We run a group of small restaurants, and our waiters spend much of each shift walking between kitchen and tables.
We want a self-driving waiter robot that brings one tray to a table, shows a face on a screen and comes back.

1. Carry 10 kg of food and drink, its centre up to 100 mm off the tray's middle. The flat area is at least 320 mm across and 650 to 800 mm above the floor.
2. Drive at 0.5 m/s, and pass and turn round in aisles 700 mm wide. Guests must see and hear it coming.
3. Climb wheelchair ramps of 1:12 and cross bevelled thresholds 12 mm high, driving forward.
4. Have a stop button 600 to 1,700 mm above the floor. When it is pressed, or when power or control fails, the robot stops within 0.4 m on the level and stays put on a ramp. Staff must then be able to push it aside.
5. When empty, not tip under a steady push of 20 N at its highest point, from any direction. Its sides take knocks of 50 N.
6. Use the equipment our software is written for:
   - laser scanner, 98 x 72 x 55 mm, on four M2.5 posts
   - depth camera, 90 x 25 x 25 mm, 1/4-20 UNC socket
   - 10.1 inch screen, 232 x 140 mm, on four M3 posts 70 x 66 mm apart
7. Run 1.5 hours on a charge at an average of 55 W, on 12 V like our other equipment.
8. Work indoors on dry floors. A glass spilt over it must not reach the electronics.
9. Weigh no more than 25 kg, so that two people can carry it up steps. One technician must reach battery, fuses and boards while it stands on its wheels.
10. We need five a year. Parts and outside work, tooling included, should stay under 4,000 euros a robot.

# The design

## What the tray and the ramp ask

I allow 20 kg for the body in the drive sums, so 30 kg loaded, and only 17 kg, the expected mass, in the tipping sums. Each is then on the safe side.

- **Ramp of 1:12:** 30 x 9.81 x 0.083 = 24 N. Rolling adds about 6 N and a start at 0.3 m/s² another 9 N: 39 N in all.
- **Tray:** 98 N, up to 100 mm off centre.
- **Push:** 20 N at the top, with the casters in their worst swivel.

## A round body that turns in its own width

Two driven wheels stand 400 apart on the centre line of a 500 mm drum, so it turns on the spot. Casters carry the front and rear, and all swing inside the skirt.

| Choice | Option | Result |
|---|---|---|
| Wheels on uneven floor | All fixed to one plate | At the foot of a 1:12 ramp the casters bridge the kink and the drive wheels hang 6.6 mm in the air. Rejected |
| | Drive wheel and front caster on a rocking arm, each side | Both stay down. Taken |
| Rear casters | 75 mm wheel, 25 trail, as in front | Must pivot within 184 mm of the centre; 22 N tips the robot backward even with rigid arms. Rejected |
| | 60 mm wheel, 15 trail | Pivots at 199 mm; 27 N. Taken |
| Tray support | Column in the middle | No offset moment, but it takes the place of camera and screen. Rejected |
| | Mast at the rear | Front stays free; needs gussets and a keel. Taken |
| Body shell | Moulded or formed over a tool | A large tool for five a year. Rejected on cost |
| | ABS sheet rolled hot | Needs only a round former. Taken |

## Keeping the drive wheels on the floor

Each arm hinges 85 ahead of the axle and 55 above the floor. The low hinge means that backing takes little weight off the drive wheels.

A 12 mm threshold under the caster tilts the arm 5.2°, less 1.6° of body pitch: 3.6° against 5.0° to the rubber pad. Under the drive wheel it is 6.1° against 7.7°. A shock absorber presses on the tail with 18 N at 81 mm, or 1.5 N m, and damps the rocking.

| Drive wheel | Needs | Has |
|---|---|---|
| Torque, with 9 N more to speed up the rotors | 48 N x 0.075 m / 2 = 1.8 N m | 2 N m rated, 4 peak |
| Speed | 64 rpm for 0.5 m/s | 4,800 rpm through 75:1 |
| Grip of both, climbing, load 100 back | 39 N | about 89 N x 0.7 = 62 N, estimated |
| Outer gearbox bearing, half the loaded weight on one wheel | 147 N x 40.5 / 9 = 660 N | a 608, about 1,300 N static |

## Stopping without power

A worm gear would hold on the ramp, but nobody could push the robot. I take planetary gearmotors with spring-applied brakes of 0.02 N m. Through 75:1 they give 20 N at each wheel, 40 N together, against 24 N on the ramp.

The stop button cuts the brakes' supply. A watchdog also drops them if the controller hangs. A blue button lifts them while held, for pushing. A green one starts the round and confirms a delivery.

On the main battery alone the blue button would be dead with the main switch off, the charge gone or a fuse blown. So four 3 V lithium cells with a fuse of their own lie on that battery's lid. Under load, and less 0.4 V in a diode, they give the brakes 4 x 2.8 - 0.4 = 10.8 V; the main battery gives 10.7 V at its cut-off. The brakes take 0.33 A, so 1.5 Ah last 4.5 hours.

## Ten kilograms on one mast

The tray sits over the axle and the mast 212 behind its centre. At worst 98 N x 312 mm = 31 N m bends the 40 x 20 extrusion. With about 13,000 mm⁴ and 10 mm to the outer fibre, that is 24 MPa.

Stiffness matters more. The tray arms reach 250 down the mast and leave 254 mm of it between their lowest bolt and the gussets' upper one; this stretch bends 0.5°. Two gussets and a 106 mm wide keel lead the moment into the base plate.

The mast ends just over the tray's rim. Every 100 mm more would cost about 3 N of the push that the robot withstands.

## Drink above, boards below

The scanner and most leads to the top share one opening in the top plate. A funnel under the whole of it drains through the base plate. The leads rise over its rim and sag inside it, so drips fall off there.

Any other opening would let drink in. So the top plate has no spare holes, a rubber plug closes the USB service socket, and a waterproof membrane is glued under the speaker's slots.

## Materials and processes

At five a year nothing earns a mould.

| Pieces | Material | Process |
|---|---|---|
| Base plate 4 mm; top plate and holder strap 3 mm | aluminium 5052-H32 | laser |
| Gussets, keel, tray arms, screen holder, angles, shock brackets | aluminium 5052-H32, 3 mm | laser, bend |
| Caster arms, bridges | steel S235, 3 mm | laser, bend, ream, zinc |
| Mast, posts | aluminium 6063-T6 | sawn slotted extrusion, tapped |
| Skirt, seam strip | ABS, 3 mm | laser, rolled hot |
| Hubs; hinge pins; bushes | 6061-T6; stainless 303; acetal | turned |
| Lidar shelf, cord grip, cradle, speaker box, stop housing and lid | PETG | filament printed |
| Drip funnel | PA12 | powder printed, so no seams |
| Tray; mat | aluminium 3003-H14; silicone | spun; cut |
| Power, drive and charge boards | FR4 | etched, soldered |

All bent brackets share one sheet thickness and one inside radius, 3 mm. Steel is three times as stiff as aluminium, which keeps the drive wheels upright on their arms. The hinge seats are reamed after bending, so that they line up.

## Bought parts and wiring

Gearmotors, wheels, casters, shock absorbers, computer, converters and the light strip are bought. So is the 12 V 12 Ah lead battery: cheaper than lithium, and its 3.8 kg sit low. A light strip rings the drum and a loudspeaker stands behind the screen.

Motor, brake and encoder leads hang in slack loops under the base plate and rise through grommets. The buttons' leads run inside the mast. The 12 V signal lead has a different plug from the 5 V sensor leads, so they can't be swapped. The strip's data plug has its pins 2 mm apart and the brakes' plugs 2.5, since a swap would put 12 V on the strip's data line.

All three leads of the strip enter its terminal from above. A data lead from below would hang 43 mm outside the strip, sweep about 600 mm and catch.

## Building and opening it

1. Fit nuts, standoffs, angles, posts, keel, mast and gussets to the base plate.
2. Add rear casters, then each complete rocking arm with its shock absorber.
3. Fit cradle, boards and funnel.
4. Slide the top plate onto the mast from the front, and plug in its leads through the open side.
5. Add screen, camera, tray and buttons, then the battery with the blue button's cells on its lid. Lower the skirt last.

For service, four screws and the strip's plug free the skirt, which lifts off over the tray.

## Check against the brief

The model that follows doesn't yet have the changes asked for below; each of them holds up its release.

| Need | Verdict |
|---|---|
| 10 kg, flat area, height | Met: 360 mm mat, 724 mm above the floor; mast at 24 MPa, against about 170 at yield; gussets and keel to be tested |
| 0.5 m/s, 700 mm aisle | Met: 510 over the light strip, its leads included |
| Seen and heard | To be tested |
| Ramp, threshold | Arm swing met, and torque on the ramp: 1.8 of 2 N m. Grip on the ramp to be tested. Threshold not shown: at a grip of 0.7 it climbs 11 mm, not 12. The torque for it has to be worked out, since pushing against a step loads the drive wheels more; so has the bevel's help, or the hinges must move back to load them more still |
| Stop button height | Met: 825 mm |
| Stop in 0.4 m | To be tested: 40 N on 30 kg, plus about 30 kg for the rotors' inertia, gives 0.19 m, and 0.1 m more if commands fail |
| Hold on the ramp | Met: 40 against 24 N |
| Push aside | Not shown: the blue button's own cells lift the brakes when the power has failed, but the gearboxes' drag has to be worked out, since about 25 N at the buttons can tip the empty robot; lifting at 10.8 V to be tested |
| 20 N push | To be tested: 167 N x 135 / 825 = 27 N with rigid arms, about 25 N as they give way |
| 50 N knock | Angles met: a knock at the skirt's lower edge puts 50 N x 217 / 175 = 62 N on one, and 62 N x 50 mm / 30 mm³ = 103 MPa, where 5052-H32 yields at about 160; skirt to be tested |
| Supplied equipment | Met: four M2.5 screws for the scanner, a 1/4-20 stud for the camera, four M3 screws 70 x 66 mm apart for the screen |
| 1.5 hours | To be tested: 83 Wh of 144 Wh at the 20-hour rate; at 55 W the battery gives less, and the robot turns home at 11.8 V |
| Spilt glass | Missed at the openings listed below; funnel and the gap round the top plate to be tested |
| 25 kg | To be weighed: 17 kg expected, though the pieces add up to about 19 |
| Access | Met with the skirt off; to change the drive board, the top plate must come off too |
| Cost | Open until parts and outside work are priced; rolled skirt, lead battery and the absence of moulds serve it |

Weak spots:
- A hard shove tips it, and about 25 N forward at the tray rocks the body onto its pads. Ballast low in the drum and a wider stance must keep a leaning child from tipping it: ballast alone, up to the 25 kg, gives only 245 N x 135 / 825 = 40 N. Both have to be worked out against the drives' torque and grip and the 700 mm aisle.
- The speaker box hides about 39° behind from the scanner, and the camera's tripod and the leads hide some more, so its control bars backing and turns it on the spot instead.
- The scanner itself, the camera's vents, the screen's bare board, the port and the lead slot in the speaker box's side, the main switch, the hole for the strip's leads and the notch round the mast are not sealed. The scanner needs a roof above its beam, the vents, the port and the slot a hood each, the screen's board a cover, the switch a rubber boot, the hole sealant round its leads, and the notch a seal that comes out before the skirt is lifted; what the roof's posts hide, how the vents still breathe and how the seal fills the mast's slots have to be worked out.
- Drink also runs down the 1 mm gap between top plate and skirt. It should leave past the base plate's rim without wetting a board, which is to be tested.
- The strip's three leads cross the drum's edge in a bow about 15 mm high and can still catch there; they need a guard, which isn't in the model yet.

design.py (build123d, millimetres) builds the pieces and their assembly, and ends with product, the parts list, where each made piece names the folder of its shop programs. Its other words: bodies: what moves as one, the first standing still; joins: how the copies of a body hold; joints: a tree, each at 0 in the pose drawn; holds_by: the pair that keeps a setting, or hand, or load; loose: taken away before the rest moves; stops: copies that meet at the end of a range; loops: pins that close a linkage; couples: gears, screws, belts and cables; rolls: how it runs on the floor; springs: their two ends; cables: drawn only; order: each copy with the way it comes from, and how far; show: about six seconds of the product at work; along: threaded on before the wire is fixed; in_place: wound, tied or threaded where it sits; carries: the load of its use; yearly: how many are made in a year; spec: the ratings, loads, sizes and flows of such a product; turn: leaves its place by turning; drives: what moves each axis; tools: tool points with their payload; unit: two parts of one bought reducer or screw. Part 1 of 4:

FILE: design.py
"""Autonomous restaurant waiter: a two-wheeled drum with lidar, depth camera, face screen and a tray on a mast. It drives toward -y."""
import math
from collections import namedtuple

from build123d import *


# Holes
CLEAR = {2.5: 2.8, 3: 3.4, 4: 4.5, 5: 5.5, 6: 6.6}
PITCH = {2.5: 0.45, 3: 0.5, 4: 0.7, 5: 0.8, 6: 1, 8: 1}
CLINCH = {4: (5.4, 7.9, 2), 5: (6.4, 8.7, 2), 6: (8.7, 11, 4)}  # self-clinching nut: shank, body, height
STANDOFF_D, STANDOFF_L = 4.2, 12
WASHER = (4.3, 9, 0.8)  # ISO 7089 M4
SHEET_T = 3  # all bent brackets, inside radius the same

# Drum
DRUM_D, SKIRT_H, SKIRT_T = 500, 220, 3
FLOOR_GAP = 40
TOP_Z, TOP_T = FLOOR_GAP + SKIRT_H, 3
BORE_R = DRUM_D / 2 - SKIRT_T
TOP_D, BASE_D = 2 * BORE_R - 2, 2 * BORE_R - 4  # the skirt slides over both
BASE_Z, BASE_T = 125, 4
DECK_Z, CEILING_Z = BASE_Z + BASE_T, TOP_Z - TOP_T
SEAM_GAP, SEAM_W, SEAM_H = 0.5, 40, 210  # butt seam at the rear and its backing strip
SEAM_NOTCH = SEAM_W + 4  # in both plates, so that the skirt lifts off
SKIRT_FIXINGS, SKIRT_SCREW_Z = (0, 30, 150, 180), 82  # degrees from +x
SKIRT_RESTS = (255, 285)  # the front only leans on its pads
POSTS = [(-230, -30), (230, -30), (0, -227)]
POST_L = CEILING_Z - DECK_Z
WIRE_X, WIRE_Y, WIRE_HOLE = 229, 4, 6
STRIP_Z, STRIP_W, STRIP_T, STRIP_TERMINAL_H = TOP_Z - 43.5, 13, 5, 18
STRIP_START, STRIP_ARC, LED_COUNT, LED_PITCH = 166, 358, 94, 1000 / 60

# Slot-6 extrusion, 20 mm grid
GRID, SLOT_W, SLOT_LIP, SLOT_ROOM, SLOT_DEPTH, SLOT_FLOOR, CORE_D = 20, 6.2, 1.8, 11, 6.1, 5.7, 4.2
END_THREAD = 16
MAST_Y = 217
MAST_TOP = 745  # just above the tray's rim, so that a hand on the buttons has little leverage
MAST_L, MAST_FRONT, MAST_BACK = MAST_TOP - DECK_Z, MAST_Y - GRID / 2, MAST_Y + GRID / 2
MAST_PORT_Z, MAST_PORT_D = 195, WIRE_HOLE  # the stop button's lead leaves the mast here

# Two gussets and a keel take the tray's moment from the mast to the wheels
GUSSET_FRONT, GUSSET_FLANGE, GUSSET_WINDOW = 138, 28, 44
GUSSET_SCREW_X, GUSSET_SCREW_YS, GUSSET_BOLT = 37, (150, MAST_Y), 26
KEEL_W, KEEL_H, KEEL_FRONT, KEEL_BACK, KEEL_SCREW_Y = 106, 35, 32, 232, 62
KEEL_TAPER_Y, KEEL_END_H = 130, 20  # its cheeks taper toward the rear

# Skirt angle: it lies on the base plate, and its leg hangs in a notch of the rim
SKIRT_PAD = (4.5, 16, 2)
ANGLE_W, ANGLE_FOOT, ANGLE_FOOT_HOLE = 20, 25, 15
ANGLE_R, ANGLE_Z = BORE_R - SKIRT_PAD[2] - 0.1, DECK_Z + SHEET_T
ANGLE_LEG_HOLE = ANGLE_Z - SKIRT_SCREW_Z
ANGLE_LEG = ANGLE_LEG_HOLE + ANGLE_W / 2

# Drives
TRACK, WHEEL_D, WHEEL_W, RIM_D, WHEEL_WEB = 400, 150, 32, 122, 6
AXLE_Z = WHEEL_D / 2
WHEEL_SLOT = (38, 146)
GEAR_RATIO, GEAR_D, GEAR_L, MOTOR_L, BRAKE_L, CAP_L = 75, 42, 50, 62, 20, 18
GEAR_PCD, GEAR_PILOT, SHAFT_D, SHAFT_L, SHAFT_FLAT = 35, 25, 8, 26, 3  # 42 mm planetary gearbox face: four M4, flatted shaft
GEAR_X = 172  # the gearbox face
COLLAR_D, COLLAR_L, FLANGE_D, FLANGE_T, HUB_PILOT, HUB_PILOT_L, WHEEL_PCD = 28, 12, 48, 6, 16, 4, 38
HUB_L = COLLAR_L + FLANGE_T
SLIT_W, CROSS_SLIT_W, CLAMP_Y, CLAMP_Z, CLAMP_SEAT_X, CLAMP_SEAT_Y, CLAMP_SEAT_R = 2, 2, 9, 5, 5, 2, 3
SLIT_DEPTH = COLLAR_L - 0.5
HUB_X = TRACK / 2 - WHEEL_WEB / 2 - HUB_L
HUB_BORE_L, HUB_UNREAMED, HUB_VENT = GEAR_X + SHAFT_L - HUB_X, 0.6, 5  # the shaft's end stops on the bore's floor
GROMMETS, GROMMET_HOLE, GROMMET_BORE = [(-24, -94), (24, -94)], 16, 12

# Casters: all four swing inside the skirt. The rear ones are rigid; a smaller wheel and a short trail let them stand far out against tipping
Caster = namedtuple("Caster", "d height trail plate holes")
FRONT, REAR = Caster(75, 105, 25, 70, 54), Caster(60, 85, 15, 60, 48)
CASTER_W, CASTER_PLATE_T, CASTER_RIB = 25, 2.5, (2, 8)  # the tread is moulded over the rib
FRONT_CASTER, REAR_CASTER = (88, -158), (90, 178)
PILLAR_FLATS, PILLAR_L = 10, BASE_Z - REAR.height  # four M6 hexagon pillars carry each rear caster under the base plate

# Each side's drive and front caster sit on one sprung and damped rocking arm, which shares its load between them on any slope
HINGE_Y, HINGE_Z = -85, 55  # well forward against pitching in a stop; low, so that backing takes little weight off the drive wheels
ARM_OUT, ARM_IN, WEB_Z = GEAR_X + SHEET_T, 46, FRONT.height + SHEET_T
ARM_W, ARM_X, ARM_TOP = ARM_OUT - ARM_IN, (ARM_OUT + ARM_IN) / 2, WEB_Z - HINGE_Z
ARM_NOSE, ARM_TAIL, ARM_BOSS = 110, 119, 16  # from the hinge
ARM_CHEEK, CHEEK_KNEE = 30, 34  # the cheeks' depth away from the hinge, and how far ahead of it they have risen to that
OUTER_NOSE, INNER_TAIL = 70, 40  # where they end; the outer one runs on beside the caster and takes its load to the tail
WEB_TAIL = 100  # the web ends short of the tail, and so clears the base plate when the rear pad is squeezed
ARM_WINDOW_L, CHEEK_WINDOW, CHEEK_WINDOW_D = 62, (35, 16), 36
ARM_CASTER, ARM_AXLE = (FRONT_CASTER[0] - ARM_X, FRONT_CASTER[1] - HINGE_Y), (-HINGE_Y, AXLE_Z - HINGE_Z)
PAD_D, PAD_TIP, PAD_T = 12, 10.1, 8
PADS = [(ARM_CASTER[0], -100), (38, 66)]  # they meet the base plate at both ends of the swing
NOSE_UP, NOSE_DOWN = (round(math.degrees(math.asin((BASE_Z - HINGE_Z) / math.hypot(reach, ARM_TOP + PAD_T)) - math.atan2(ARM_TOP + PAD_T, reach)), 1)
                      for reach in (abs(y) + PAD_TIP / 2 for _, y in PADS))
BRIDGE_W, BRIDGE_L, BRIDGE_EAR, BRIDGE_SCREW_X, BRIDGE_DOWEL_X = 88, 40, 11, 28, 15
DOWEL_D, DOWEL_L, DOWEL_HOLE = 4, 8, 4.1
BUSH_SEAT, BUSH_D, BUSH_L, BUSH_FLANGE_D = 11, 11.08, 4, 15
BUSH_FLANGE_T = (ARM_W - BRIDGE_W) / 2 - SHEET_T - 0.3  # it reaches to the bridge's ear
BUSH_BORE = 8.1  # closes to 8.02 in its seat
PIN_BORE, PIN_D, PIN_GROOVE_D, PIN_GROOVE_W, PIN_END = 8, 7.95, 6, 0.8, 2.6  # grooves for DIN 6799 6
PIN_GROOVE_AT = ARM_W / 2 - SHEET_T + BUSH_L + 0.3
PIN_L = 2 * (PIN_GROOVE_AT + PIN_GROOVE_W + PIN_END)

# A shock absorber leans on each arm's tail. Its spring, 53 long when free, presses with 18 N.
SHOCK_FOOT, SHOCK_L, SHOCK_LEAN = (24, 49), 85, 45  # the lower eye's y and z; from eye to eye as fitted
SHOCK_HEAD = (SHOCK_FOOT[0] + SHOCK_L * math.cos(math.radians(SHOCK_LEAN)), SHOCK_FOOT[1] + SHOCK_L * math.sin(math.radians(SHOCK_LEAN)))
ARM_SHOCK = (SHOCK_FOOT[0] - HINGE_Y, SHOCK_FOOT[1] - HINGE_Z)
SHOCK_STAND, SHOCK_EYE_D, SHOCK_EYE_W, SHOCK_PIN_D = 12, 11, 6, 6  # its axis from the cheek; the eyes and their bushes
SHOCK_SHOULDER, SHOCK_BUSH_L = (SHOCK_STAND + side * (SHOCK_EYE_W / 2 + 0.2) for side in (-1, 1))  # the eye floats between shoulder and screw head
SHOCK_D, SHOCK_ROD_D, SHOCK_SEAT, SHOCK_SEAT_D = 16, 4, 14, 21
SPRING_D, SPRING_WIRE, SPRING_L = 20, 1.6, 44
BRACKET_W, BRACKET_FOOT, BRACKET_LEG, BRACKET_SCREW = 48, 34, 26, (24, 14)

# Battery
BATTERY, BATTERY_Y, TERMINAL = (151, 98, 95), 81, (66, 22)
CRADLE_WALL, CRADLE_FLOOR, CRADLE_H, CRADLE_PLAY, CRADLE_EAR, CRADLE_EAR_T = 3, 5, 13, 0.5, 14, 4
CRADLE_HOLES = [(x, y) for x in (-86, 86) for y in (-20, 20)]
STRAP_W, STRAP_T = 25, 1.5
STRAP_SLOTS = [(0, BATTERY_Y + side * (BATTERY[1] + BASE_T) / 2) for side in (-1, 1)]
BATTERY_Z = DECK_Z + CRADLE_FLOOR
RELEASE_PACK, RELEASE_PACK_X = (35, 68, 17), -45  # on the battery's lid; low enough to slide out with it
BLADE_W, BLADE_T, BLADE_L, BLADE_TIP, BLADE_UP = 6.3, 0.8, 10, 7, 5
BLADE_Z, BOOT, BOOT_END, BATTERY_LEAD = BLADE_UP - BLADE_T / 2, (26, 10, 8), 18, 3.5

# Boards
PCB_T, PCB_HOLE, BOARD_Z = 1.6, 3.2, BASE_Z + STANDOFF_L
POWER_BOARD, POWER_HOLES, POWER_PROP = (130, 70), (120, 60), (15, 5)
CHARGE_BOARD, CHARGE_HOLES = (56, 56), (47, 47)
DRIVE_BOARD, DRIVE_HOLES = (116, 100), (106, 90)
CONVERTER, CONVERTER_HOLES = (66, 48), (58, 40)
COMPUTER, COMPUTER_HOLES, COMPUTER_SHIFT = (85, 56), (58, 49), -10  # Raspberry Pi hole pattern
MODULE, MODULE_HOLES = (36, 26), 28
POWER_AT, CHARGE_AT, DRIVE_AT = Location((135, 98, BOARD_Z), 90), Location((143, -8, BOARD_Z), 90), Location((0, -27, BOARD_Z))
COMPUTER_AT = Location((-125, -122, BOARD_Z), 90)
CONVERTERS_AT = [Location((125, -122, BOARD_Z), 90), Location((10, -170, BOARD_Z))]
AMPLIFIER_AT, IMU_AT = Location((-150, 8, BOARD_Z), 90), Location((88, 0, BOARD_Z), 90)
SWITCH_PEGS, SWITCH_PEG_D = [(6.03, -6.17), (6.03, 6.17)], 3  # of the Mega-Fit socket, from its first pin
PIN_PITCH, HEADER_H = 2.54, 2.5
PH_PITCH = 2  # JST PH, at both ends of the signals' lead and on the strip's data lead
NANO, NANO_PINS, NANO_ROWS, NANO_MOUTH = (43.2, 17.8), 15, 6 * PIN_PITCH, (-24.1, 0, 6)  # Arduino Nano; its Mini-B socket's mouth from its middle and the drive board's face
# Sockets on the made boards: the first pin, the row's turn, the pitch
POWER_SOCKETS = {"battery": (-26, 25, 180, 7.2), "switch": (6, 25, 0, 5.7), "charger": (-48, -8, 270, 3.96), "buttons": (22, -27, 0, 2.5), "signals": (45, -27, 0, PH_PITCH),
                 "motors": (55, -12, 180, 5), "computer": (-9, -27, 0, 3.96), "strip": (3, -27, 0, 3.96), "release": (35, 28, 0, 2.5)}
CHARGE_SOCKETS = {"jack": (-17, -5, 270, 3.96), "battery": (18, 16, 270, 3.96)}
DRIVE_SOCKETS = {"supply": (54, -11, 270, 5), "right motor": (-23, -43, 180, 3.96), "left motor": (31, -43, 180, 3.96), "right brake": (-23, -30, 0, 2.5), "left brake": (31, -30, 0, 2.5),
                 "right encoder": (-2, 44, 0, 2.5), "left encoder": (17, 44, 0, 2.5), "imu": (53, 26, 90, 2.5), "signals": (53, 13, 90, PH_PITCH), "strip": (-53, 6, 90, PH_PITCH), "nano": (-15, 36, 270, PIN_PITCH)}

# Lidar
LIDAR_Y, LIDAR_D, LIDAR_H, LIDAR_HEAD_H = -115, 70, 55, 21
LIDAR_Z = TOP_Z + 29 - LIDAR_H
LIDAR_DECK, LIDAR_BELT_Z, LIDAR_MOTOR_Y = 28.5, 31.5, -44
LIDAR_PULLEYS, BELT_D = (63, 19), 2.5  # at the belt's middle
LIDAR_FEET = [(-28, 28), (28, 28), (-20, -42), (20, -42)]  # M2.5
OPENING_Y, OPENING_W, OPENING_L, OPENING_END_R = -110, 85, 140, 30
SHELF_X, SHELF_Y, SHELF_T, SHELF_POST = 94, -89, 4, 14  # the shelf hangs on two screws
SHELF_Z = LIDAR_Z - SHELF_T
# Cord grip behind the lidar. Each notch (x, diameter) is a little smaller than its lead or bundle.
CORD_Y, CORD_W, CORD_H, CORD_T, CORD_BAR, CORD_SCREW_X = -62, 72, 16, 6, 9, 31
CORD_NOTCHES = {"lidar": (-19, 3.5), "video": (-8, 6.4), "power": (0, 4), "service": (7, 4.5), "camera": (14, 3.5), "touch": (20, 3), "speaker": (25, 2.8)}
# A funnel under the whole opening leads spilt drink past the boards and out through the base plate
FUNNEL, FUNNEL_Y, FUNNEL_R, FUNNEL_WALL = (104, 160), -108, 12, 1.6
FUNNEL_THROAT_Z, FUNNEL_EAVE_Z, FUNNEL_RIM_Z = 174, 190, 204
DRAIN_Y, DRAIN_D, DRAIN_OUT, DRAIN_SCREW_X, DRAIN_FOOT = -122, 20, 10, 18, (48, 26, 3)

# Tripod and camera
TRIPOD_Y, FOOT_R, FOOT_D, LEG_D, TAPE_T = -3, 65, 11, 8, 1
LEG_TURNS = (90, 210, 330)
TRIPOD_HIP, TRIPOD_COLLAR, TRIPOD_TOP, BALL_Z, BALL_D, KNOB_Z, KNOB_TURN = 61, 75, 88, 82, 12, 69, 145  # above the top plate
CAMERA_W, CAMERA_H, CAMERA_DEPTH, CAMERA_UP, CAMERA_TURN = 90, 25, 25, 116.5, -8
CAMERA_LENSES, LENS_D = (-31, -11, 19, 33), 7.5
STUD_D, STUD_PITCH, STUD_L = 6.35, 1.27, 4.5  # 1/4-20 UNC
BLOCK_AT = (36.5, -43)

# Screen: u across, v up the glass from its lower edge, w out of the glass
SCREEN_W, SCREEN_H, SCREEN_T, GLASS_T, SCREEN_LEAN = 232, 140, 5, 1.5, 42
PICTURE_W, PICTURE_H, PICTURE_V = 221, 123, 70
SCREEN_X, SCREEN_Y, SCREEN_Z = -17, 103, TOP_Z + 63
SCREEN_AT = Location((SCREEN_X, SCREEN_Y, SCREEN_Z), (90 - SCREEN_LEAN, 0, 0))
EAR_U, EAR_W = 120, 9
SCREEN_POSTS, SCREEN_BACK = [(u, v) for u in (-35, 35) for v in (42, 108)], 18  # M3
SCREEN_PORT_V, SCREEN_PORT_W, SCREEN_PORTS = 66, -11, {"video": -50, "power": -22, "touch": 67}
HOLDER_T, HOLDER_W, HOLDER_FROM, HOLDER_WINDOW_V = SHEET_T, 90, 32, 72
HOLDER_TOP, HOLDER_SCREW_Z, HOLDER_STRAP = TOP_Z + 165, TOP_Z + 158, (38, 16)

# Speaker box
BOX, BOX_AT, BOX_WALL = (164, 90, 52), (22, 160), 2.5
BOX_HOLES = [(x, y) for x in (-75, 75) for y in (-38, 38)]
SPEAKER_W, SPEAKER_HOLES, SPEAKER_BOSS, SPEAKER_MOUTH = 52, 42, 8.5, 46
BOX_PORT, BOX_NOTCH_Y, SPEAKER_JOINT_L = (-5, 36), -12, 13

# Tray, stop button and rear switches
TRAY_Y, TRAY_Z, TRAY_D, TRAY_FLOOR_D, TRAY_H, TRAY_T, TRAY_CORNER = 5, 720, 400, 372, 20, 2, 8
MAT_D, MAT_T = 360, 2
TRAY_ARM_FRONT, TRAY_ARM_ROOT, TRAY_ARM_TIP, TRAY_ARM_W = -115, 250, 22, 40
TRAY_ARM_HOLES, TRAY_STUD_X, TRAY_STUD_Y = (22, 180, 235), 48, 100
TRAY_ARM_WINDOWS = [(-72, 70, 90), (-54, 156, 44), (-162, 58, 68), (-234, 42, 40)]  # forward, down, diameter
TRAY_STUDS = [(x, y) for x in (-TRAY_STUD_X, TRAY_STUD_X) for y in (-TRAY_STUD_Y, TRAY_STUD_Y)]
HOUSING, HOUSING_WALL, HOUSING_FLOOR, LID_T, LID_HOLES = (108, 44, 52), 2.5, 4, 5, (98, 34)
STOP_HOLE, STOP_TRAVEL = 22.5, 4  # 22 mm panel hole
BUTTON_X, BUTTON_D, BUTTON_L = 35, 16, 24  # go and brake release, beside the stop button: a standing person works the robot from here
LID_Z = MAST_TOP + HOUSING[2]
SWITCH_AT, SWITCH_HOLE, JACK_AT, JACK_HOLE = (66, 220), 20.2, (92, 216), 8.2

# Plugs: body width, height, length; shell width, height, length. The origin is the socket's mouth, the lead leaves along +z.
PLUGS = {"USB-A": (15, 7.5, 20, 12, 4.5, 8), "USB-C": (11, 6, 18, 8.3, 2.5, 6), "HDMI": (19, 10, 24, 14, 4.5, 8), "micro HDMI": (11, 7, 18, 6, 2.4, 5),
         "Mini-B": (11, 8, 25, 6.8, 3, 6), "jack": (6, 6, 16, 3.5, 3.5, 10)}
SERVICE_BODY, SERVICE_SHELL, SERVICE_TAIL = (17, 10, 20), (12.5, 5.1, 8), 7  # USB-A socket: its body, the inside of its shell, its strain relief
GRIP = 0.04  # by which a socket's springs, a cap or a bushing press

UP, DOWN = (Align.CENTER, Align.CENTER, Align.MIN), (Align.CENTER, Align.CENTER, Align.MAX)
CUT = Mode.SUBTRACT


def polar(radius, angle):
    return radius * math.cos(math.radians(angle)), radius * math.sin(math.radians(angle))


def corners(width, length, x=0, y=0):
    return [(x + i * width / 2, y + j * length / 2) for i in (-1, 1) for j in (-1, 1)]


def aim(point, way):
    """A place whose z axis points that way."""
    return Location(Plane(origin=point, z_dir=way))


def socket_room(plug):
    width, height, depth = PLUGS[plug][3:]
    return width, height - GRIP, depth


def board_holes(place, holes):
    return [tuple((place * Pos(x, y)).position)[:2] for x, y in holes]


BRIDGE_SCREWS, BRIDGE_DOWELS = ([(side * ARM_X + k * x, HINGE_Y) for side in (1, -1) for k in (-1, 1)] for x in (BRIDGE_SCREW_X, BRIDGE_DOWEL_X))
ANGLE_SCREWS = [polar(ANGLE_R - ANGLE_FOOT_HOLE, a) for a in SKIRT_FIXINGS + SKIRT_RESTS]
CRADLE_SCREWS = [(x, BATTERY_Y + y) for x, y in CRADLE_HOLES]
FRONT_CASTER_SCREWS = [p for side in (1, -1) for p in corners(FRONT.holes, FRONT.holes, side * FRONT_CASTER[0], FRONT_CASTER[1])]
REAR_CASTER_SCREWS = [p for side in (1, -1) for p in corners(REAR.holes, REAR.holes, side * REAR_CASTER[0], REAR_CASTER[1])]
BRACKET_SCREWS = [(side * (ARM_OUT - BRACKET_SCREW[0]), SHOCK_HEAD[0] + k * BRACKET_SCREW[1]) for side in (1, -1) for k in (-1, 1)]
DRAIN_SCREWS = [(side * DRAIN_SCREW_X, DRAIN_Y) for side in (-1, 1)]
POWER_SCREWS, CHARGE_SCREWS, DRIVE_SCREWS = [*corners(*POWER_HOLES), POWER_PROP], corners(*CHARGE_HOLES), corners(*DRIVE_HOLES)
MAST_CORES = [(s * GRID / 2, MAST_Y) for s in (-1, 1)]
MAST_BOLT_ZS = [DECK_Z + GUSSET_BOLT, CEILING_Z - GUSSET_BOLT, *(TRAY_Z - down for down in TRAY_ARM_HOLES)]
GUSSET_SCREWS = [(side * GUSSET_SCREW_X, y) for side in (1, -1) for y in GUSSET_SCREW_YS]
GUSSET_TOP_SCREWS, KEEL_SCREWS = ([(side * GUSSET_SCREW_X, y) for side in (1, -1)] for y in (MAST_Y, KEEL_SCREW_Y))
BOX_SCREWS = [(BOX_AT[0] + x, BOX_AT[1] + y) for x, y in BOX_HOLES]
SHELF_SCREWS = [(-SHELF_X, SHELF_Y), (SHELF_X, SHELF_Y)]
MODULE_SCREWS = [(-MODULE_HOLES / 2, 0), (MODULE_HOLES / 2, 0)]
COMPUTER_STANDOFFS = board_holes(COMPUTER_AT, corners(*COMPUTER_HOLES, COMPUTER_SHIFT))
BOARD_STANDOFFS = [*board_holes(POWER_AT, POWER_SCREWS), *board_holes(CHARGE_AT, CHARGE_SCREWS), *board_holes(DRIVE_AT, DRIVE_SCREWS),
                   *(p for place in CONVERTERS_AT for p in board_holes(place, corners(*CONVERTER_HOLES))),
                   *board_holes(AMPLIFIER_AT, MODULE_SCREWS), *board_holes(IMU_AT, MODULE_SCREWS)]


# ---------------------------------------------------------------- sketches
def folded(path, t, radius=None):
    """Section of a bent sheet: path is one of its faces, the metal lies to the left, the inside radius is t unless given."""
    points = [Vector(p) for p in path]
    ways = [(b - a).normalized() for a, b in zip(points, points[1:])]
    lefts = [Vector(-w.Y, w.X) for w in ways]
    other = [p + (a + b) * (t / (1 + a.dot(b))) for p, a, b in zip(points, lefts[:1] + lefts, lefts + lefts[-1:])]
    with BuildSketch() as section:
        Polygon(*points, *reversed(other), align=None)
        for k in range(1, len(points) - 1):
            inner, outer = (other[k], points[k]) if ways[k - 1].cross(ways[k]).Z > 0 else (points[k], other[k])
            fillet(section.vertices().sort_by_distance(inner)[0], radius or t)
            fillet(section.vertices().sort_by_distance(outer)[0], (radius or t) + t)
    return section.sketch


def extrusion(cells):
    """Section of a 20 x 20 or 40 x 20 slot-6 extrusion."""
    half, shoulder = GRID / 2, GRID / 2 - SLOT_DEPTH + (SLOT_ROOM - SLOT_FLOOR) / 2
    side = [(SLOT_W / 2, half), (SLOT_W / 2, half - SLOT_LIP), (SLOT_ROOM / 2, half - SLOT_LIP), (SLOT_ROOM / 2, shoulder), (SLOT_FLOOR / 2, half - SLOT_DEPTH)]
    centres = [GRID * (k - (cells - 1) / 2) for k in range(cells)]
    slots = [Location((x, 0), turn) for x in centres for turn in (0, 180)] + [Location((centres[0], 0), 90), Location((centres[-1], 0), 270)]
    with BuildSketch() as section:
        RectangleRounded(GRID * cells, GRID, 1.5)
        with Locations(*slots):
            Polygon(*reversed(side), *[(-x, y) for x, y in side], align=None, mode=CUT)
        with Locations(*[(x, 0) for x in centres]):
            Circle(CORE_D / 2, mode=CUT)
        if cells == 2:
            quarter = [(SLOT_DEPTH, SLOT_FLOOR / 2), (2.7, SLOT_FLOOR / 2 + SLOT_DEPTH - 2.7), (2.7, half - SLOT_LIP)]
            upper = quarter + [(-x, y) for x, y in reversed(quarter)]
            Polygon(*upper, *[(-x, -y) for x, y in upper], align=None, mode=CUT)
    return section.sketch


def egg(big, small, apart):
    """Two circles and their tangents; the small one lies toward -y."""
    lean = math.degrees(math.asin((big - small) / apart))
    (x0, y0), (x1, y1) = polar(big, -lean), polar(small, -lean)
    with BuildSketch() as outline:
        with BuildLine():
            ThreePointArc((x0, y0), (0, big), (-x0, y0))
            Line((-x0, y0), (-x1, y1 - apart))
            ThreePointArc((-x1, y1 - apart), (0, -apart - small), (x1, y1 - apart))
            Line((x1, y1 - apart), (x0, y0))
        make_face()
    return outline.sketch


def oval(width, length, end):
    """An oval of four arcs, long along y."""
    reach = length / 2 - end
    side = (width ** 2 / 4 + reach ** 2 - end ** 2) / (width - 2 * end)
    x, y = end * (side - width / 2) / (side - end), reach * side / (side - end)
    with BuildSketch() as outline:
        with BuildLine():
            ThreePointArc((x, -y), (width / 2, 0), (x, y))
            ThreePointArc((x, y), (0, length / 2), (-x, y))
            ThreePointArc((-x, y), (-width / 2, 0), (-x, -y))
            ThreePointArc((-x, -y), (0, -length / 2), (x, -y))
        make_face()
    return outline.sketch


def turned(*profile):
    """Half section (radius, z) of a round piece, on the XZ plane."""
    with BuildSketch(Plane.XZ) as half:
        Polygon(*profile, align=None)
    return half.sketch


# ---------------------------------------------------------------- drum
def make_top_plate():
    with BuildPart() as plate:
        with BuildSketch():
            Circle(TOP_D / 2)
            with Locations((0, OPENING_Y)):
                add(oval(OPENING_W, OPENING_L, OPENING_END_R), mode=CUT)
            with Locations((0, MAST_FRONT - 1)):
                RectangleRounded(SEAM_NOTCH, 3 * GRID, 2, align=(Align.CENTER, Align.MIN), mode=CUT)  # open to the rim, for mast and seam strip
            for places, d in ((POSTS + GUSSET_TOP_SCREWS, CLEAR[5]), (SHELF_SCREWS, CLEAR[4]), (BOX_SCREWS, CLEAR[3]),
                              ([(-WIRE_X, WIRE_Y)], WIRE_HOLE), ([SWITCH_AT], SWITCH_HOLE), ([JACK_AT], JACK_HOLE)):
                with Locations(*places):
                    Circle(d / 2, mode=CUT)
        extrude(amount=TOP_T)
    return plate.part


def make_skirt():
    with BuildPart() as skirt:
        with BuildSketch():
            Circle(DRUM_D / 2)
            Circle(BORE_R, mode=CUT)
            with Locations((0, BORE_R)):
                Rectangle(SEAM_GAP, 4 * SKIRT_T, mode=CUT)
        extrude(amount=SKIRT_H)
        with Locations(*[aim((*polar(DRUM_D / 2, a), SKIRT_SCREW_Z - FLOOR_GAP), (*polar(1, a), 0)) for a in SKIRT_FIXINGS]):
            Hole(CLEAR[5] / 2, 2 * SKIRT_T)  # wide for M4, so that the plastic can grow
    return skirt.part


def make_seam_strip():
    arc = math.degrees(SEAM_W / BORE_R)
    with BuildPart() as strip:
        with BuildSketch(Plane.XZ.rotated((0, 0, 90 - arc / 2))):
            with Locations((BORE_R - SKIRT_T / 2, SEAM_H / 2)):
                Rectangle(SKIRT_T, SEAM_H)
        revolve(axis=Axis.Z, revolution_arc=arc)
    return strip.part


def make_strip_sleeve():
    with BuildPart() as sleeve:
        with BuildSketch(Plane.XZ) as section:
            with Locations((DRUM_D / 2 + STRIP_T / 2, 0)):
                Rectangle(STRIP_T, STRIP_W)
            fillet(section.vertices().group_by(Axis.X)[-1], 3.5)
            with Locations((DRUM_D / 2 + 2, 0)):
                Rectangle(2.4, 10, mode=CUT)
        revolve(axis=Axis.Z, revolution_arc=STRIP_ARC)
    return sleeve.part


def make_led_tape():
    radius = DRUM_D / 2 + 1
    step = math.degrees(LED_PITCH / radius)
    with BuildPart() as tape:
        with BuildSketch(Plane.XZ):
            with Locations((radius, 0)):
                Rectangle(0.4, 10)
        revolve(axis=Axis.Z, revolution_arc=STRIP_ARC)
        with PolarLocations(radius + 0.9, LED_COUNT, step / 2, step * LED_COUNT):
            Box(1.8, 5, 5)
    return tape.part


def make_strip_terminal():  # the strip's plug-in end, in the ring's gap
    with BuildPart() as terminal:
        with BuildSketch(Plane.XZ.rotated((0, 0, STRIP_ARC))) as section:
            with Locations((DRUM_D / 2 + STRIP_T / 2, 0)):
                Rectangle(STRIP_T, STRIP_TERMINAL_H)
            fillet(section.vertices().group_by(Axis.X)[-1], 1)
        revolve(axis=Axis.Z, revolution_arc=360 - STRIP_ARC)
    return terminal.part


def make_mast():
    with BuildPart() as mast:
        extrude(extrusion(2), MAST_L)
        with Locations(*[aim((x, 0, z), (0, 0, way)) for x, _ in MAST_CORES for z, way in ((0, -1), (MAST_L, 1))]):
            Hole(5 / 2, END_THREAD)  # M5
        with Locations(*[aim((x, GRID / 2, HOLDER_SCREW_Z - DECK_Z), (0, 1, 0)) for x, _ in MAST_CORES]):
            Hole(CLEAR[5] / 2, GRID)  # for the screen holder
        with Locations(*[aim((GRID, 0, z - DECK_Z), (1, 0, 0)) for z in MAST_BOLT_ZS]):
            Hole(CLEAR[5] / 2, 2 * GRID)  # for gussets and tray arms
        with Locations(aim((0, -GRID / 2, MAST_PORT_Z - DECK_Z), (0, -1, 0))):
            Hole(MAST_PORT_D / 2, GRID / 2)
    return mast.part


# ---------------------------------------------------------------- lidar: one bought unit, origin under the head's axis
def make_lidar_base():
    with BuildPart() as base:
        with BuildSketch(Plane.XY.offset(LIDAR_DECK - 4)):
            add(egg(LIDAR_D / 2 + 1, 25, 37))
            with Locations(*LIDAR_FEET[:2]):
                Circle(4.5)
            with Locations((0, LIDAR_MOTOR_Y)):
                Circle(2.5, mode=CUT)
        extrude(amount=4)
        with Locations((0, 0, LIDAR_DECK)):
            Cylinder(17.5, 9, align=UP)  # bearing spigot
        with Locations((0, 2, LIDAR_DECK - 4)):
            Box(44, 54, 9, align=DOWN)  # interface board under its cover
        with Locations((-8, 32, LIDAR_DECK - 10)):
            Box(14, 6, 5)  # 7-pin socket
        with Locations(*LIDAR_FEET):
            Cylinder(2.6, LIDAR_DECK - 4, align=UP)
            Cylinder(1.25, 8, align=UP, mode=CUT)
        with Locations(*[(s * 13, LIDAR_MOTOR_Y - 5, LIDAR_DECK) for s in (-1, 1)]):
            Cylinder(1.8, 1, align=UP)  # motor screws
            with Locations(Pos(0, 0, 1), Pos(0, 0, 1) * Rot(0, 0, 90)):
                Box(2, 0.5, 0.6, align=DOWN, mode=CUT)
        with Locations(*[(s * 19.5, LIDAR_MOTOR_Y + 1, LIDAR_DECK) for s in (-1, 1)]):
            Hole(1.5, 4)
    return base.part


def make_lidar_bearing():  # 6807
    with BuildPart() as bearing:
        revolve(turned((17.5, 0), (23.5, 0), (23.5, 7), (17.5, 7)), Axis.Z)
    return bearing.part


def make_lidar_head():
    low, rim = LIDAR_H - LIDAR_HEAD_H, LIDAR_PULLEYS[0] / 2
    with BuildPart() as head:
        revolve(turned((23.53, LIDAR_DECK + 0.7), (rim + 0.5, LIDAR_DECK + 0.7), (rim + 0.5, low), (LIDAR_D / 2, low), (LIDAR_D / 2 - 0.4, LIDAR_H), (0, LIDAR_H),
                       (0, LIDAR_DECK + 10), (21, LIDAR_DECK + 10), (21, LIDAR_DECK + 8.1), (23.53, LIDAR_DECK + 8.1)), Axis.Z)
        fillet(head.edges().group_by(Axis.Z)[-1], 1.2)
        with Locations((0, 0, LIDAR_BELT_Z)):
            Torus(rim, BELT_D / 2, mode=CUT)
        with BuildSketch(Plane.XZ.offset(LIDAR_D / 2 + 1).rotated((0, 0, -8))):
            with Locations((0, low + 12.5)):
                RectangleRounded(17, 9.5, 2.5)  # window
        extrude(amount=-12, mode=CUT)
        with Locations(*[(*polar(27, a), LIDAR_H - 1.5) for a in (-3, 112, 233)]):  # the cover's screws, in their wells
            Cylinder(2.2, 1.5, align=UP, mode=CUT)
            Cone(1.9, 1.5, 1.3, align=UP)
            with Locations(Pos(0, 0, 1.3), Pos(0, 0, 1.3) * Rot(0, 0, 90)):
                Box(2, 0.5, 0.8, align=DOWN, mode=CUT)
    return head.part


def make_lidar_motor():
    with BuildPart() as motor:
        Cylinder(16, 14, align=DOWN)
        fillet(motor.edges().filter_by(GeomType.CIRCLE), 1)
        Cylinder(2.5, 3.5, align=UP)
        Cylinder(1, 4, align=UP, mode=CUT)
    return motor.part


def make_lidar_pulley():
    rim = LIDAR_PULLEYS[1] / 2
    with BuildPart() as pulley:
        revolve(turned((0, -6.9), (0.97, -6.9), (0.97, -2.2), (rim + 0.8, -2.2), (rim + 0.8, 2.2), (rim - 2, 2.2), (rim - 2, 1.2), (3, 1.2), (3, 2.2), (0, 2.2)), Axis.Z)
        Torus(rim, BELT_D / 2, mode=CUT)
    return pulley.part


def make_lidar_belt():
    path = egg(LIDAR_PULLEYS[0] / 2, LIDAR_PULLEYS[1] / 2, -LIDAR_MOTOR_Y).wire()
    with BuildPart() as belt:
        with BuildSketch(Plane(path @ 0, z_dir=path % 0)):
            Circle(BELT_D / 2)
        sweep(path=path)
    return belt.part


# ---------------------------------------------------------------- tripod: one bought unit, origin on the top plate
LEG_HIP, LEG_TOE = Vector(5.5, 0, TRIPOD_HIP + 2), Vector(FOOT_R, 0, TAPE_T + 4)
LEG_WAY = (LEG_HIP - LEG_TOE).normalized()
KNOB_AT, KNOB_THREAD = aim((*polar(12.5, KNOB_TURN), KNOB_Z), (*polar(1, KNOB_TURN), 0)), 7

def make_tripod():
    length = (LEG_HIP - LEG_TOE).length
    with BuildPart() as tripod:
        with Locations(*[Rot(0, 0, a) * aim(LEG_TOE, LEG_WAY) for a in LEG_TURNS]):
            Cylinder(LEG_D / 2, length, align=UP)
        revolve(turned((0, TRIPOD_HIP), (10.2, TRIPOD_HIP), (10.8, TRIPOD_HIP + 0.6), (10.8, TRIPOD_COLLAR), (8.5, TRIPOD_COLLAR + 1.5), (8.5, TRIPOD_TOP - 3),
                       (6.5, TRIPOD_TOP), (5.4, TRIPOD_TOP), (4.8, BALL_Z + 3), (0, BALL_Z + 3)), Axis.Z)
        with Locations((0, 0, BALL_Z)):
            Sphere(BALL_D / 2, mode=CUT)
        with BuildSketch(Plane.YZ):
            with Locations((0, BALL_Z + 4)):
                SlotOverall(15, 5, rotation=90)  # the neck swings down into this slot
        extrude(amount=10, mode=CUT)
        with Locations(KNOB_AT):
            Cylinder(3.5, 3, align=DOWN)  # boss
            Hole(3 / 2, KNOB_THREAD)  # M3
    return tripod.part


def make_tripod_foot():
    with BuildPart() as foot:
        with Locations(aim((0, 0, LEG_TOE.Z - TAPE_T), LEG_WAY)):
            Sphere(FOOT_D / 2)
            Cylinder(FOOT_D / 2 - 0.6, 6, align=UP)
            Cylinder((LEG_D - GRIP) / 2, 6, align=UP, mode=CUT)
        split(bisect_by=Plane.XY)
    return foot.part


def make_tripod_ball():
    seat = CAMERA_UP - CAMERA_H / 2 - BALL_Z
    with BuildPart() as ball:
        Sphere(BALL_D / 2)
        revolve(turned((0, 4), (2.2, 4), (2.2, 11), (3.6, 11.5), (3.6, 13), (2.6, 13.5), (2.6, 15), (8, 16), (11.7, seat - 3.5), (11.7, seat), (STUD_D / 2, seat),
                       (STUD_D / 2, seat + STUD_L), (0, seat + STUD_L)), Axis.Z)
    return ball.part


def make_tripod_knob():
    with BuildPart() as knob:
        with Locations((0, 0, 1)):
            Cylinder(5.5, 8, align=UP)
        fillet(knob.edges().group_by(Axis.Z)[-1], 1.5)
        with PolarLocations(6.3, 8):
            Cylinder(1.4, 10, align=UP, mode=CUT)
        with Locations((0, 0, 1)):
            Cylinder(3 / 2, KNOB_THREAD + 1, align=DOWN)
    return knob.part


def make_foot_tape():
    with BuildPart() as tape:
        Box(12, 18, TAPE_T, align=UP)
    return tape.part


# ---------------------------------------------------------------- depth camera: one bought unit, origin at its middle
CAMERA_FACE = Plane.XZ.offset(CAMERA_DEPTH / 2)
CAMERA_PORT = aim((-3, CAMERA_DEPTH / 2, 0), (0, 1, 0)) * Rot(0, 0, 90)


def make_camera_case():
    with BuildPart() as case:
        for depth, less_w, less_h in ((0, 7, 4.5), (6, 2.6, 1.5), (14, 0, 0), (CAMERA_DEPTH, 1.5, 0.6)):
            with BuildSketch(CAMERA_FACE.offset(-depth)):
                SlotOverall(CAMERA_W - less_w, CAMERA_H - less_h)
        loft()
        with BuildSketch(CAMERA_FACE):
            SlotOverall(CAMERA_W - 11, CAMERA_H - 8.5)
        extrude(amount=-1.5, mode=CUT)
        with Locations((0, CAMERA_DEPTH / 2 - 3, CAMERA_H / 2)):
            with GridLocations(3, 0, 21, 1):
                Box(1.4, 7, 5, mode=CUT)  # vents
        with Locations((0, 0, -CAMERA_H / 2)):
            Cylinder(6, 2, align=UP)
            Cylinder(STUD_D / 2, STUD_L + 1.5, align=UP, mode=CUT)
        with Locations(CAMERA_PORT):
            Box(*socket_room("USB-C"), align=DOWN, mode=CUT)
    return case.part


def make_camera_glass():
    with BuildPart() as glass:
        with BuildSketch(CAMERA_FACE.offset(-0.3)):
            SlotOverall(CAMERA_W - 11.2, CAMERA_H - 8.7)
            with Locations(*[(x, 0) for x in CAMERA_LENSES]):
                Circle(LENS_D / 2, mode=CUT)
        extrude(amount=-1.2)
        with BuildSketch(CAMERA_FACE.offset(-0.3)):
            with Locations((CAMERA_LENSES[1], 0)):
                SlotOverall(17, 13)  # projector window
        extrude(amount=-0.4, mode=CUT)
    return glass.part


def make_camera_lens():
    radius = LENS_D / 2
    with BuildPart() as lens:
        revolve(turned((0, 0), (radius, 0), (radius, 1), (radius - 0.8, 1), (1.2, 0.4), (0, 0.7)), Axis.Z)
    return lens.part


# ---------------------------------------------------------------- 10.1 inch screen: one bought unit
def make_screen_frame():
    with BuildPart() as frame:
        with BuildSketch(Plane.XY.offset(-GLASS_T)):
            with Locations((0, SCREEN_H / 2 - 1)):
                Rectangle(SCREEN_W + 2, SCREEN_H + 2)
        extrude(amount=GLASS_T - SCREEN_T)
        for middle, height, hole in ((6, 16, 6), (SCREEN_H - 10, 20, SCREEN_H - 9)):
            with BuildSketch(Plane.XY.offset(-SCREEN_T)):
                with Locations((-EAR_U + 1, middle), (EAR_U - 1, middle)):
                    RectangleRounded(EAR_W + 2, height, 1.5)
                with Locations((-EAR_U - 0.5, hole), (EAR_U + 0.5, hole)):
                    Circle(1.5, mode=CUT)
            extrude(amount=1)
        with Locations(*[(side * (EAR_U + 0.3), SCREEN_H - 0.5, -SCREEN_T) for side in (-1, 1)]):
            Box(EAR_W - 0.6, 1, SCREEN_T, align=UP)  # the upper ears end in a lip
        with Locations(*[(u, v, -SCREEN_BACK) for u, v in SCREEN_POSTS]):
            Cylinder(3, SCREEN_BACK - SCREEN_T, align=UP)
            Cylinder(1.5, 8, align=UP, mode=CUT)
    return frame.part


def make_screen_bezel():
    with BuildPart() as bezel:
        with BuildSketch():
            with Locations((0, SCREEN_H / 2)):
                RectangleRounded(SCREEN_W, SCREEN_H, 1.5)
            with Locations((0, PICTURE_V)):
                Rectangle(PICTURE_W, PICTURE_H, mode=CUT)
        extrude(amount=-GLASS_T)
    return bezel.part


def make_screen_panel():
    with BuildPart() as panel:
        with Locations((0, PICTURE_V, -GLASS_T)):
            Box(PICTURE_W, PICTURE_H, GLASS_T - 0.2, align=UP)
    return panel.part


def make_screen_ribbon():
    with BuildPart() as ribbon:
        with Locations((64, -2.15, -GLASS_T)):
            Box(44, 0.3, SCREEN_T - GLASS_T, align=DOWN)
        with Locations((64, SCREEN_PORT_V / 2 - 1.15, -SCREEN_T)):
            Box(44, SCREEN_PORT_V + 2.3, 0.3, align=DOWN)
    return ribbon.part


SCREEN_SOCKETS = {name: Pos(u, SCREEN_PORT_V, SCREEN_PORT_W) * Rot(90, 0, 0) for name, u in SCREEN_PORTS.items()}


def make_screen_board():
    with BuildPart() as board:
        with Locations((0, SCREEN_PORT_V + 18, -SCREEN_T)):
            Box(160, 36, 3, align=DOWN)
            Box(20, 20, 5, align=DOWN)
        for name, plug in (("video", "HDMI"), ("power", "USB-C"), ("touch", "USB-C")):
            w, h, deep = socket_room(plug)
            with Locations(SCREEN_SOCKETS[name]):
                Box(w + 2, 7, deep + 2, align=DOWN)
                Box(w, h, deep, align=DOWN, mode=CUT)
    return board.part


def make_screen_holder():
    """Origin on the mast's front face, level with the top plate."""
    back = SCREEN_AT * Pos(0, 0, -SCREEN_BACK - HOLDER_T)
    home = Pos(0, -MAST_FRONT, -TOP_Z)
    low = (home * back * Pos(0, HOLDER_FROM)).position
    knee = low.Z - low.Y / math.tan(math.radians(SCREEN_LEAN))
    with BuildPart() as holder:
        extrude(Plane.YZ.offset(SCREEN_X) * folded([(low.Y, low.Z), (0, knee), (0, HOLDER_TOP - TOP_Z)], HOLDER_T), HOLDER_W / 2, both=True)
        fillet([e for e in holder.edges().filter_by(GeomType.LINE) if math.isclose(e.length, HOLDER_T)], 5)
        with BuildSketch(Plane(home * back)):
            with Locations(*SCREEN_POSTS):
                Circle(CLEAR[3] / 2)
            with Locations((0, HOLDER_WINDOW_V)):
                RectangleRounded(40, 40, 6)  # air to the screen's board
        extrude(amount=HOLDER_T, mode=CUT)
        with Locations(*[aim((x, 0, HOLDER_SCREW_Z - TOP_Z), (0, 1, 0)) for x, _ in MAST_CORES]):
            Hole(CLINCH[5][0] / 2, HOLDER_T)
    return holder.part


def make_holder_strap():  # spreads the screws' load over the mast's slots
    with BuildPart() as strap:
        with BuildSketch():
            RectangleRounded(*HOLDER_STRAP, 3)
            with GridLocations(GRID, 0, 2, 1):
                Circle(CLEAR[5] / 2, mode=CUT)
        extrude(amount=SHEET_T)
    return strap.part


# ---------------------------------------------------------------- speaker box and the connector block
def make_box():
    width, depth, height = BOX
    with BuildPart() as box:
        with BuildSketch():
            RectangleRounded(width, depth, 3)
        extrude(amount=height)
        chamfer(box.edges().group_by(Axis.Z)[-1], 0.5)
        with BuildSketch():
            Rectangle(width - 2 * BOX_WALL, depth - 2 * BOX_WALL)
            with Locations(*BOX_HOLES):
                RectangleRounded(12, 12, 3, mode=CUT)
        extrude(amount=height - BOX_WALL, mode=CUT)
        with Locations(*BOX_HOLES):
            Cylinder(2, 7, align=UP, mode=CUT)  # M3 heat-set inserts
        with BuildSketch(Plane.XY.offset(height - BOX_WALL)):
            RectangleRounded(SPEAKER_W, SPEAKER_W, 5)  # a collar: the speaker's flange seats on it all round, and parts the cone's front from its back
            Circle(SPEAKER_MOUTH / 2, mode=CUT)
        extrude(amount=-SPEAKER_BOSS)
        with Locations(*[(x, y, height - BOX_WALL - SPEAKER_BOSS) for x, y in corners(SPEAKER_HOLES, SPEAKER_HOLES)]):
            Cylinder(1.15, SPEAKER_BOSS + 0.5, align=UP, mode=CUT)
        with BuildSketch(Plane.XY.offset(height)):
            with GridLocations(5, 0, 7, 1):
                SlotOverall(26, 2.5, rotation=90)  # sound slots behind the screen; the membrane sticks to the rim round them
        extrude(amount=-BOX_WALL, mode=CUT)
        with BuildSketch(Plane.YZ.offset(width / 2)):
            with Locations(BOX_PORT):
                SlotOverall(18, 7)  # bass port
            with Locations((BOX_NOTCH_Y, 0)):
                SlotOverall(14, 9, rotation=90)  # for the leads
        extrude(amount=-BOX_WALL, mode=CUT)
    return box.part


def make_speaker_membrane():  # origin on the underside of the box's top
    with BuildPart() as membrane:
        Cylinder(SPEAKER_MOUTH / 2 - 0.5, 0.3, align=DOWN)
    return membrane.part


def make_connector_block():
    with BuildPart() as block:
        Box(26, 14, 3, align=UP)
        Box(22, 10, 12, align=UP)
        fillet(block.edges().group_by(Axis.Z)[-1], 0.8)
        with Locations((-5, 0, 12), (5, 0, 12), aim((-5, 5, 7), (0, 1, 0)), aim((5, 5, 7), (0, 1, 0))):
            Hole(1.2, 2)
    return block.part


def make_plug(kind):
    width, height, length, *shell = PLUGS[kind]
    with BuildPart() as plug:
        with BuildSketch():
            RectangleRounded(width, height, 2)
        extrude(amount=length)
        chamfer(plug.edges().group_by(Axis.Z)[-1], 1)
        if kind == "jack":
            Cylinder(shell[0] / 2, shell[2], align=DOWN)
        else:
            Box(*shell, align=DOWN)
    return plug.part


def make_service_socket():  # the free end of a USB extension lead
    width, height, length = SERVICE_BODY
    with BuildPart() as body:
        with BuildSketch():
            RectangleRounded(width, height, 2)
        extrude(amount=length)
        chamfer(body.edges().group_by(Axis.Z)[-1], 1)
        with Locations((0, 0, length)):
            Cone(3.6, 3, SERVICE_TAIL, align=UP)
        with Locations((0, 1.3, 0)):
            Box(11.1, 1.8, SERVICE_SHELL[2], align=DOWN)  # the tongue
    return body.part


def make_service_shell():
    width, height, depth = SERVICE_SHELL
    with BuildPart() as shell:
        with BuildSketch():
            RectangleRounded(width + 0.8, height + 0.8, 0.6)
            Rectangle(width, height, mode=CUT)
        extrude(amount=-depth)
    return shell.part


def make_service_cap():  # its stem fills the shell beside the tongue
    width, height, depth = SERVICE_SHELL
    with BuildPart() as cap:
        with BuildSketch(Plane.XY.offset(-depth)):
            RectangleRounded(width + 3, height + 3, 2)
        extrude(amount=-1.5)
        with Locations((0, -height / 2, -depth)):
            Box(width + GRIP, 2.8, 6, align=(Align.CENTER, Align.MIN, Align.MIN))
    return cap.part


def make_inline_connector():
    with BuildPart() as connector:
        revolve(turned((0, 0), (3.4, 0), (5, 10), (5, 24), (0, 24)), Axis.Z)
        with Locations((0, 0, 22)):
            Box(15, 9, 20, align=UP)
        with Locations((0, 5, 30)):
            Box(6, 2, 10, align=UP)  # latch
    return connector.part


def make_speaker_connector():  # plug and socket, mated
    with BuildPart() as connector:
        Box(6, 4, SPEAKER_JOINT_L, align=UP)
        with Locations((0, 0, SPEAKER_JOINT_L)):
            Box(8, 5.5, 7, align=DOWN)
    return connector.part


# ---------------------------------------------------------------- chassis
def make_base_plate():
    with BuildPart() as plate:
        with BuildSketch():
            Circle(BASE_D / 2)
            with Locations((-TRACK / 2, 0), (TRACK / 2, 0)):
                RectangleRounded(*WHEEL_SLOT, 8, mode=CUT)
            with Locations((0, BORE_R)):
                RectangleRounded(SEAM_NOTCH, 14, 2, mode=CUT)
            with Locations(*[Rot(0, 0, a) * Pos(ANGLE_R, 0) for a in SKIRT_FIXINGS + SKIRT_RESTS]):
                RectangleRounded(4 * SHEET_T + 1, ANGLE_W + 0.4, 0.5, mode=CUT)  # keys the angle
            with Locations(*STRAP_SLOTS):
                SlotCenterToCenter(STRAP_W, BASE_T, mode=CUT)
            for places, d in ((POSTS + MAST_CORES + GUSSET_SCREWS + BRIDGE_SCREWS + BRACKET_SCREWS, CLEAR[5]), (BRIDGE_DOWELS, DOWEL_HOLE), (GROMMETS, GROMMET_HOLE),
                              ([(0, DRAIN_Y)], DRAIN_D + 0.6), (DRAIN_SCREWS, CLEAR[3]),
                              (KEEL_SCREWS + ANGLE_SCREWS, CLINCH[5][0]), (REAR_CASTER_SCREWS, CLEAR[6]),
                              (CRADLE_SCREWS, CLINCH[4][0]), (BOARD_STANDOFFS + COMPUTER_STANDOFFS, STANDOFF_D)):
                with Locations(*places):
                    Circle(d / 2, mode=CUT)
        extrude(amount=BASE_T)
    return plate.part


def make_keel():  # origin on the base plate's underside
    half = KEEL_W / 2
    with BuildPart() as keel:
        extrude(Plane.XZ.offset(-KEEL_BACK) * folded([(half, -KEEL_H), (half, 0), (-half, 0), (-half, -KEEL_H)], SHEET_T), KEEL_BACK - KEEL_FRONT, dir=(0, -1, 0))
        with BuildSketch(Plane.YZ) as side:
            Polygon((KEEL_FRONT, 0), (KEEL_FRONT, -KEEL_H), (KEEL_TAPER_Y, -KEEL_H), (KEEL_BACK, -KEEL_END_H), (KEEL_BACK, 0), align=None)
            fillet(side.vertices().sort_by(Axis.Y)[:3], 8)
        extrude(amount=half, both=True, mode=Mode.INTERSECT)
        with BuildSketch():
            with Locations(*MAST_CORES, *GUSSET_SCREWS, *KEEL_SCREWS):
                Circle(CLEAR[5] / 2)
            with Locations(STRAP_SLOTS[1]):
                SlotCenterToCenter(STRAP_W, BASE_T)
        extrude(amount=-SHEET_T, mode=CUT)
    return keel.part


def make_gusset():  # origin on the mast's side, midway between the plates; turned over, it fits the other side
    half, front = POST_L / 2, GUSSET_FRONT - MAST_Y
    with BuildPart() as gusset:
        extrude(Plane.XZ.offset(-GRID / 2) * folded([(GUSSET_FLANGE, half), (0, half), (0, -half), (GUSSET_FLANGE, -half)], SHEET_T), GRID / 2 - front, dir=(0, -1, 0))
        fillet(gusset.edges().filter_by(Axis.Z).group_by(Axis.X)[-1], 3)
        with BuildSketch(Plane.YZ):
            with GridLocations(0, POST_L - 2 * GUSSET_BOLT, 1, 2):
                Circle(CLEAR[5] / 2)
            with Locations((front / 2, 0)):
                Circle(GUSSET_WINDOW / 2)  # for the stop button's lead
        extrude(amount=SHEET_T, mode=CUT)
        with Locations(*[(GUSSET_SCREW_X - GRID, y - MAST_Y, half) for y in GUSSET_SCREW_YS]):
            Hole(CLINCH[5][0] / 2, POST_L)
    return gusset.part


def make_post():
    with BuildPart() as post:
        extrude(extrusion(1), POST_L)
        with Locations(aim((0, 0, 0), (0, 0, -1)), (0, 0, POST_L)):
            Hole(5 / 2, END_THREAD)  # M5
    return post.part


def make_angle():
    with BuildPart() as angle:
        extrude(Plane.XZ * folded([(0, ANGLE_LEG), (0, 0), (ANGLE_FOOT, 0)], SHEET_T), ANGLE_W / 2, both=True)
        fillet(angle.edges().filter_by(Axis.X).group_by(Axis.Z)[-1] + angle.edges().filter_by(Axis.Z).group_by(Axis.X)[-1], 2)
        with Locations((ANGLE_FOOT_HOLE, 0, SHEET_T)):
            Hole(CLEAR[5] / 2, SHEET_T)
        with Locations(aim((SHEET_T, 0, ANGLE_LEG_HOLE), (1, 0, 0))):
            Hole(CLINCH[4][0] / 2, SHEET_T)
    return angle.part


# ---------------------------------------------------------------- drive: origin on the gearbox face, z along the shaft, y up
def make_gearbox():
    with BuildPart() as gearbox:
        revolve(turned((5, 2), (GEAR_PILOT / 2, 2), (GEAR_PILOT / 2, 0), (GEAR_D / 2 - 0.5, 0), (GEAR_D / 2, -0.5), (GEAR_D / 2, -GEAR_L), (17, -GEAR_L), (17, -18),
                       (9.5, -18), (9.5, -16), (11, -16), (11, -9), (9.5, -9), (9.5, -7), (11, -7), (11, 0), (9.5, 0), (9.5, 1), (5, 1)), Axis.Z)
        with PolarLocations(GEAR_PCD / 2, 4, 45):
            Hole(4 / 2, 10)
    return gearbox.part


def make_output_bearing():  # 608-2Z
    with BuildPart() as bearing:
        revolve(turned((4.02, 0), (6.2, 0), (6.2, 0.4), (9.4, 0.4), (9.4, 0), (11, 0), (11, 7), (9.4, 7), (9.4, 6.6), (6.2, 6.6), (6.2, 7), (4.02, 7)), Axis.Z)
    return bearing.part


def make_output_shaft():  # with the planet carriers
    with BuildPart() as shaft:
        revolve(turned((0, SHAFT_L), (SHAFT_D / 2 - 0.8, SHAFT_L), (SHAFT_D / 2, SHAFT_L - 0.8), (SHAFT_D / 2, -16.1), (6, -16.1), (6, -18.5), (16.5, -18.5),
                       (16.5, 1 - GEAR_L), (4.5, 1 - GEAR_L), (4.5, 11 - GEAR_L), (0, 11 - GEAR_L)), Axis.Z)
        with Locations((0, -SHAFT_FLAT - 1, SHAFT_L)):
            Box(SHAFT_D, 2, 20, align=DOWN, mode=CUT)
    return shaft.part


MOTOR_END = -GEAR_L - MOTOR_L
BRAKE_END = MOTOR_END - BRAKE_L
MOTOR_LUGS, BRAKE_LUGS = [(-5, 18), (5, 18)], [(-1.5, 15), (1.5, 15)]


def make_motor():  # can, magnets and end bells
    with BuildPart() as motor:
        revolve(turned((2.53, -GEAR_L), (GEAR_D / 2 - 0.3, -GEAR_L), (GEAR_D / 2 - 0.3, MOTOR_END + 1), (GEAR_D / 2 - 1.3, MOTOR_END), (2.53, MOTOR_END),
                       (2.53, MOTOR_END + 5), (15.5, MOTOR_END + 5), (15.5, -GEAR_L - 5), (2.53, -GEAR_L - 5)), Axis.Z)
        with Locations(*[(x, y, MOTOR_END) for x, y in MOTOR_LUGS]):
            Box(3, 1, 6, align=DOWN)
    return motor.part


def make_brake():  # springs press its disc unless the coil is fed
    with BuildPart() as brake:
        revolve(turned((2.6, 0), (15.5, 0), (15.5, -BRAKE_L), (2.6, -BRAKE_L), (2.6, -6), (12, -6), (12, -3), (2.6, -3)), Axis.Z)
        with Locations(*[(x, y, 5 - BRAKE_L) for x, y in BRAKE_LUGS]):
            Box(2, 4, 2)
    return brake.part


def make_rotor():  # pinion, armature, commutator, brake disc and the encoder's magnet
    steps = [(4, 10 - GEAR_L), (2.5, 1 - GEAR_L), (5, -GEAR_L - 5.1), (15, -GEAR_L - 8), (6, MOTOR_END + 15), (2.5, MOTOR_END + 5.1),
             (11.5, MOTOR_END - 3.1), (2.5, MOTOR_END - 5.9), (7, BRAKE_END - 5), (0, BRAKE_END - 8)]
    with BuildPart() as rotor:
        for (radius, top), (_, bottom) in zip(steps, steps[1:]):
            with Locations((0, 0, top)):
                Cylinder(radius, top - bottom, align=DOWN)
    return rotor.part


def make_encoder():  # board with two Hall sensors
    with BuildPart() as encoder:
        revolve(turned((4, 0), (13, 0), (13, -PCB_T), (4, -PCB_T)), Axis.Z)
        with PolarLocations(9, 2, 45, 180):
            Box(2, 4, 8, align=DOWN)
        with Locations((0, -10.2, 0)):
            Box(9, 4, CAP_L - 1.5, align=DOWN)  # 4-pin socket
    return encoder.part


def make_encoder_cap():
    with BuildPart() as cap:
        revolve(turned((14, 0), (15.5, 0), (15.5, 1 - CAP_L), (14.5, -CAP_L), (0, -CAP_L), (0, 1.5 - CAP_L), (14, 1.5 - CAP_L)), Axis.Z)
        with Locations((0, -10.2, -CAP_L)):
            Box(9, 5, 1.5, align=UP, mode=CUT)
    return cap.part


HUB_PROFILE = [(COLLAR_D / 2 - 0.5, 0), (COLLAR_D / 2, 0.5), (COLLAR_D / 2, COLLAR_L), (FLANGE_D / 2 - 0.5, COLLAR_L), (FLANGE_D / 2, COLLAR_L + 0.5), (FLANGE_D / 2, HUB_L - 0.5),
               (FLANGE_D / 2 - 0.5, HUB_L), (HUB_PILOT / 2 - 0.05, HUB_L), (HUB_PILOT / 2 - 0.05, HUB_L + HUB_PILOT_L - 0.5), (HUB_PILOT / 2 - 0.55, HUB_L + HUB_PILOT_L)]
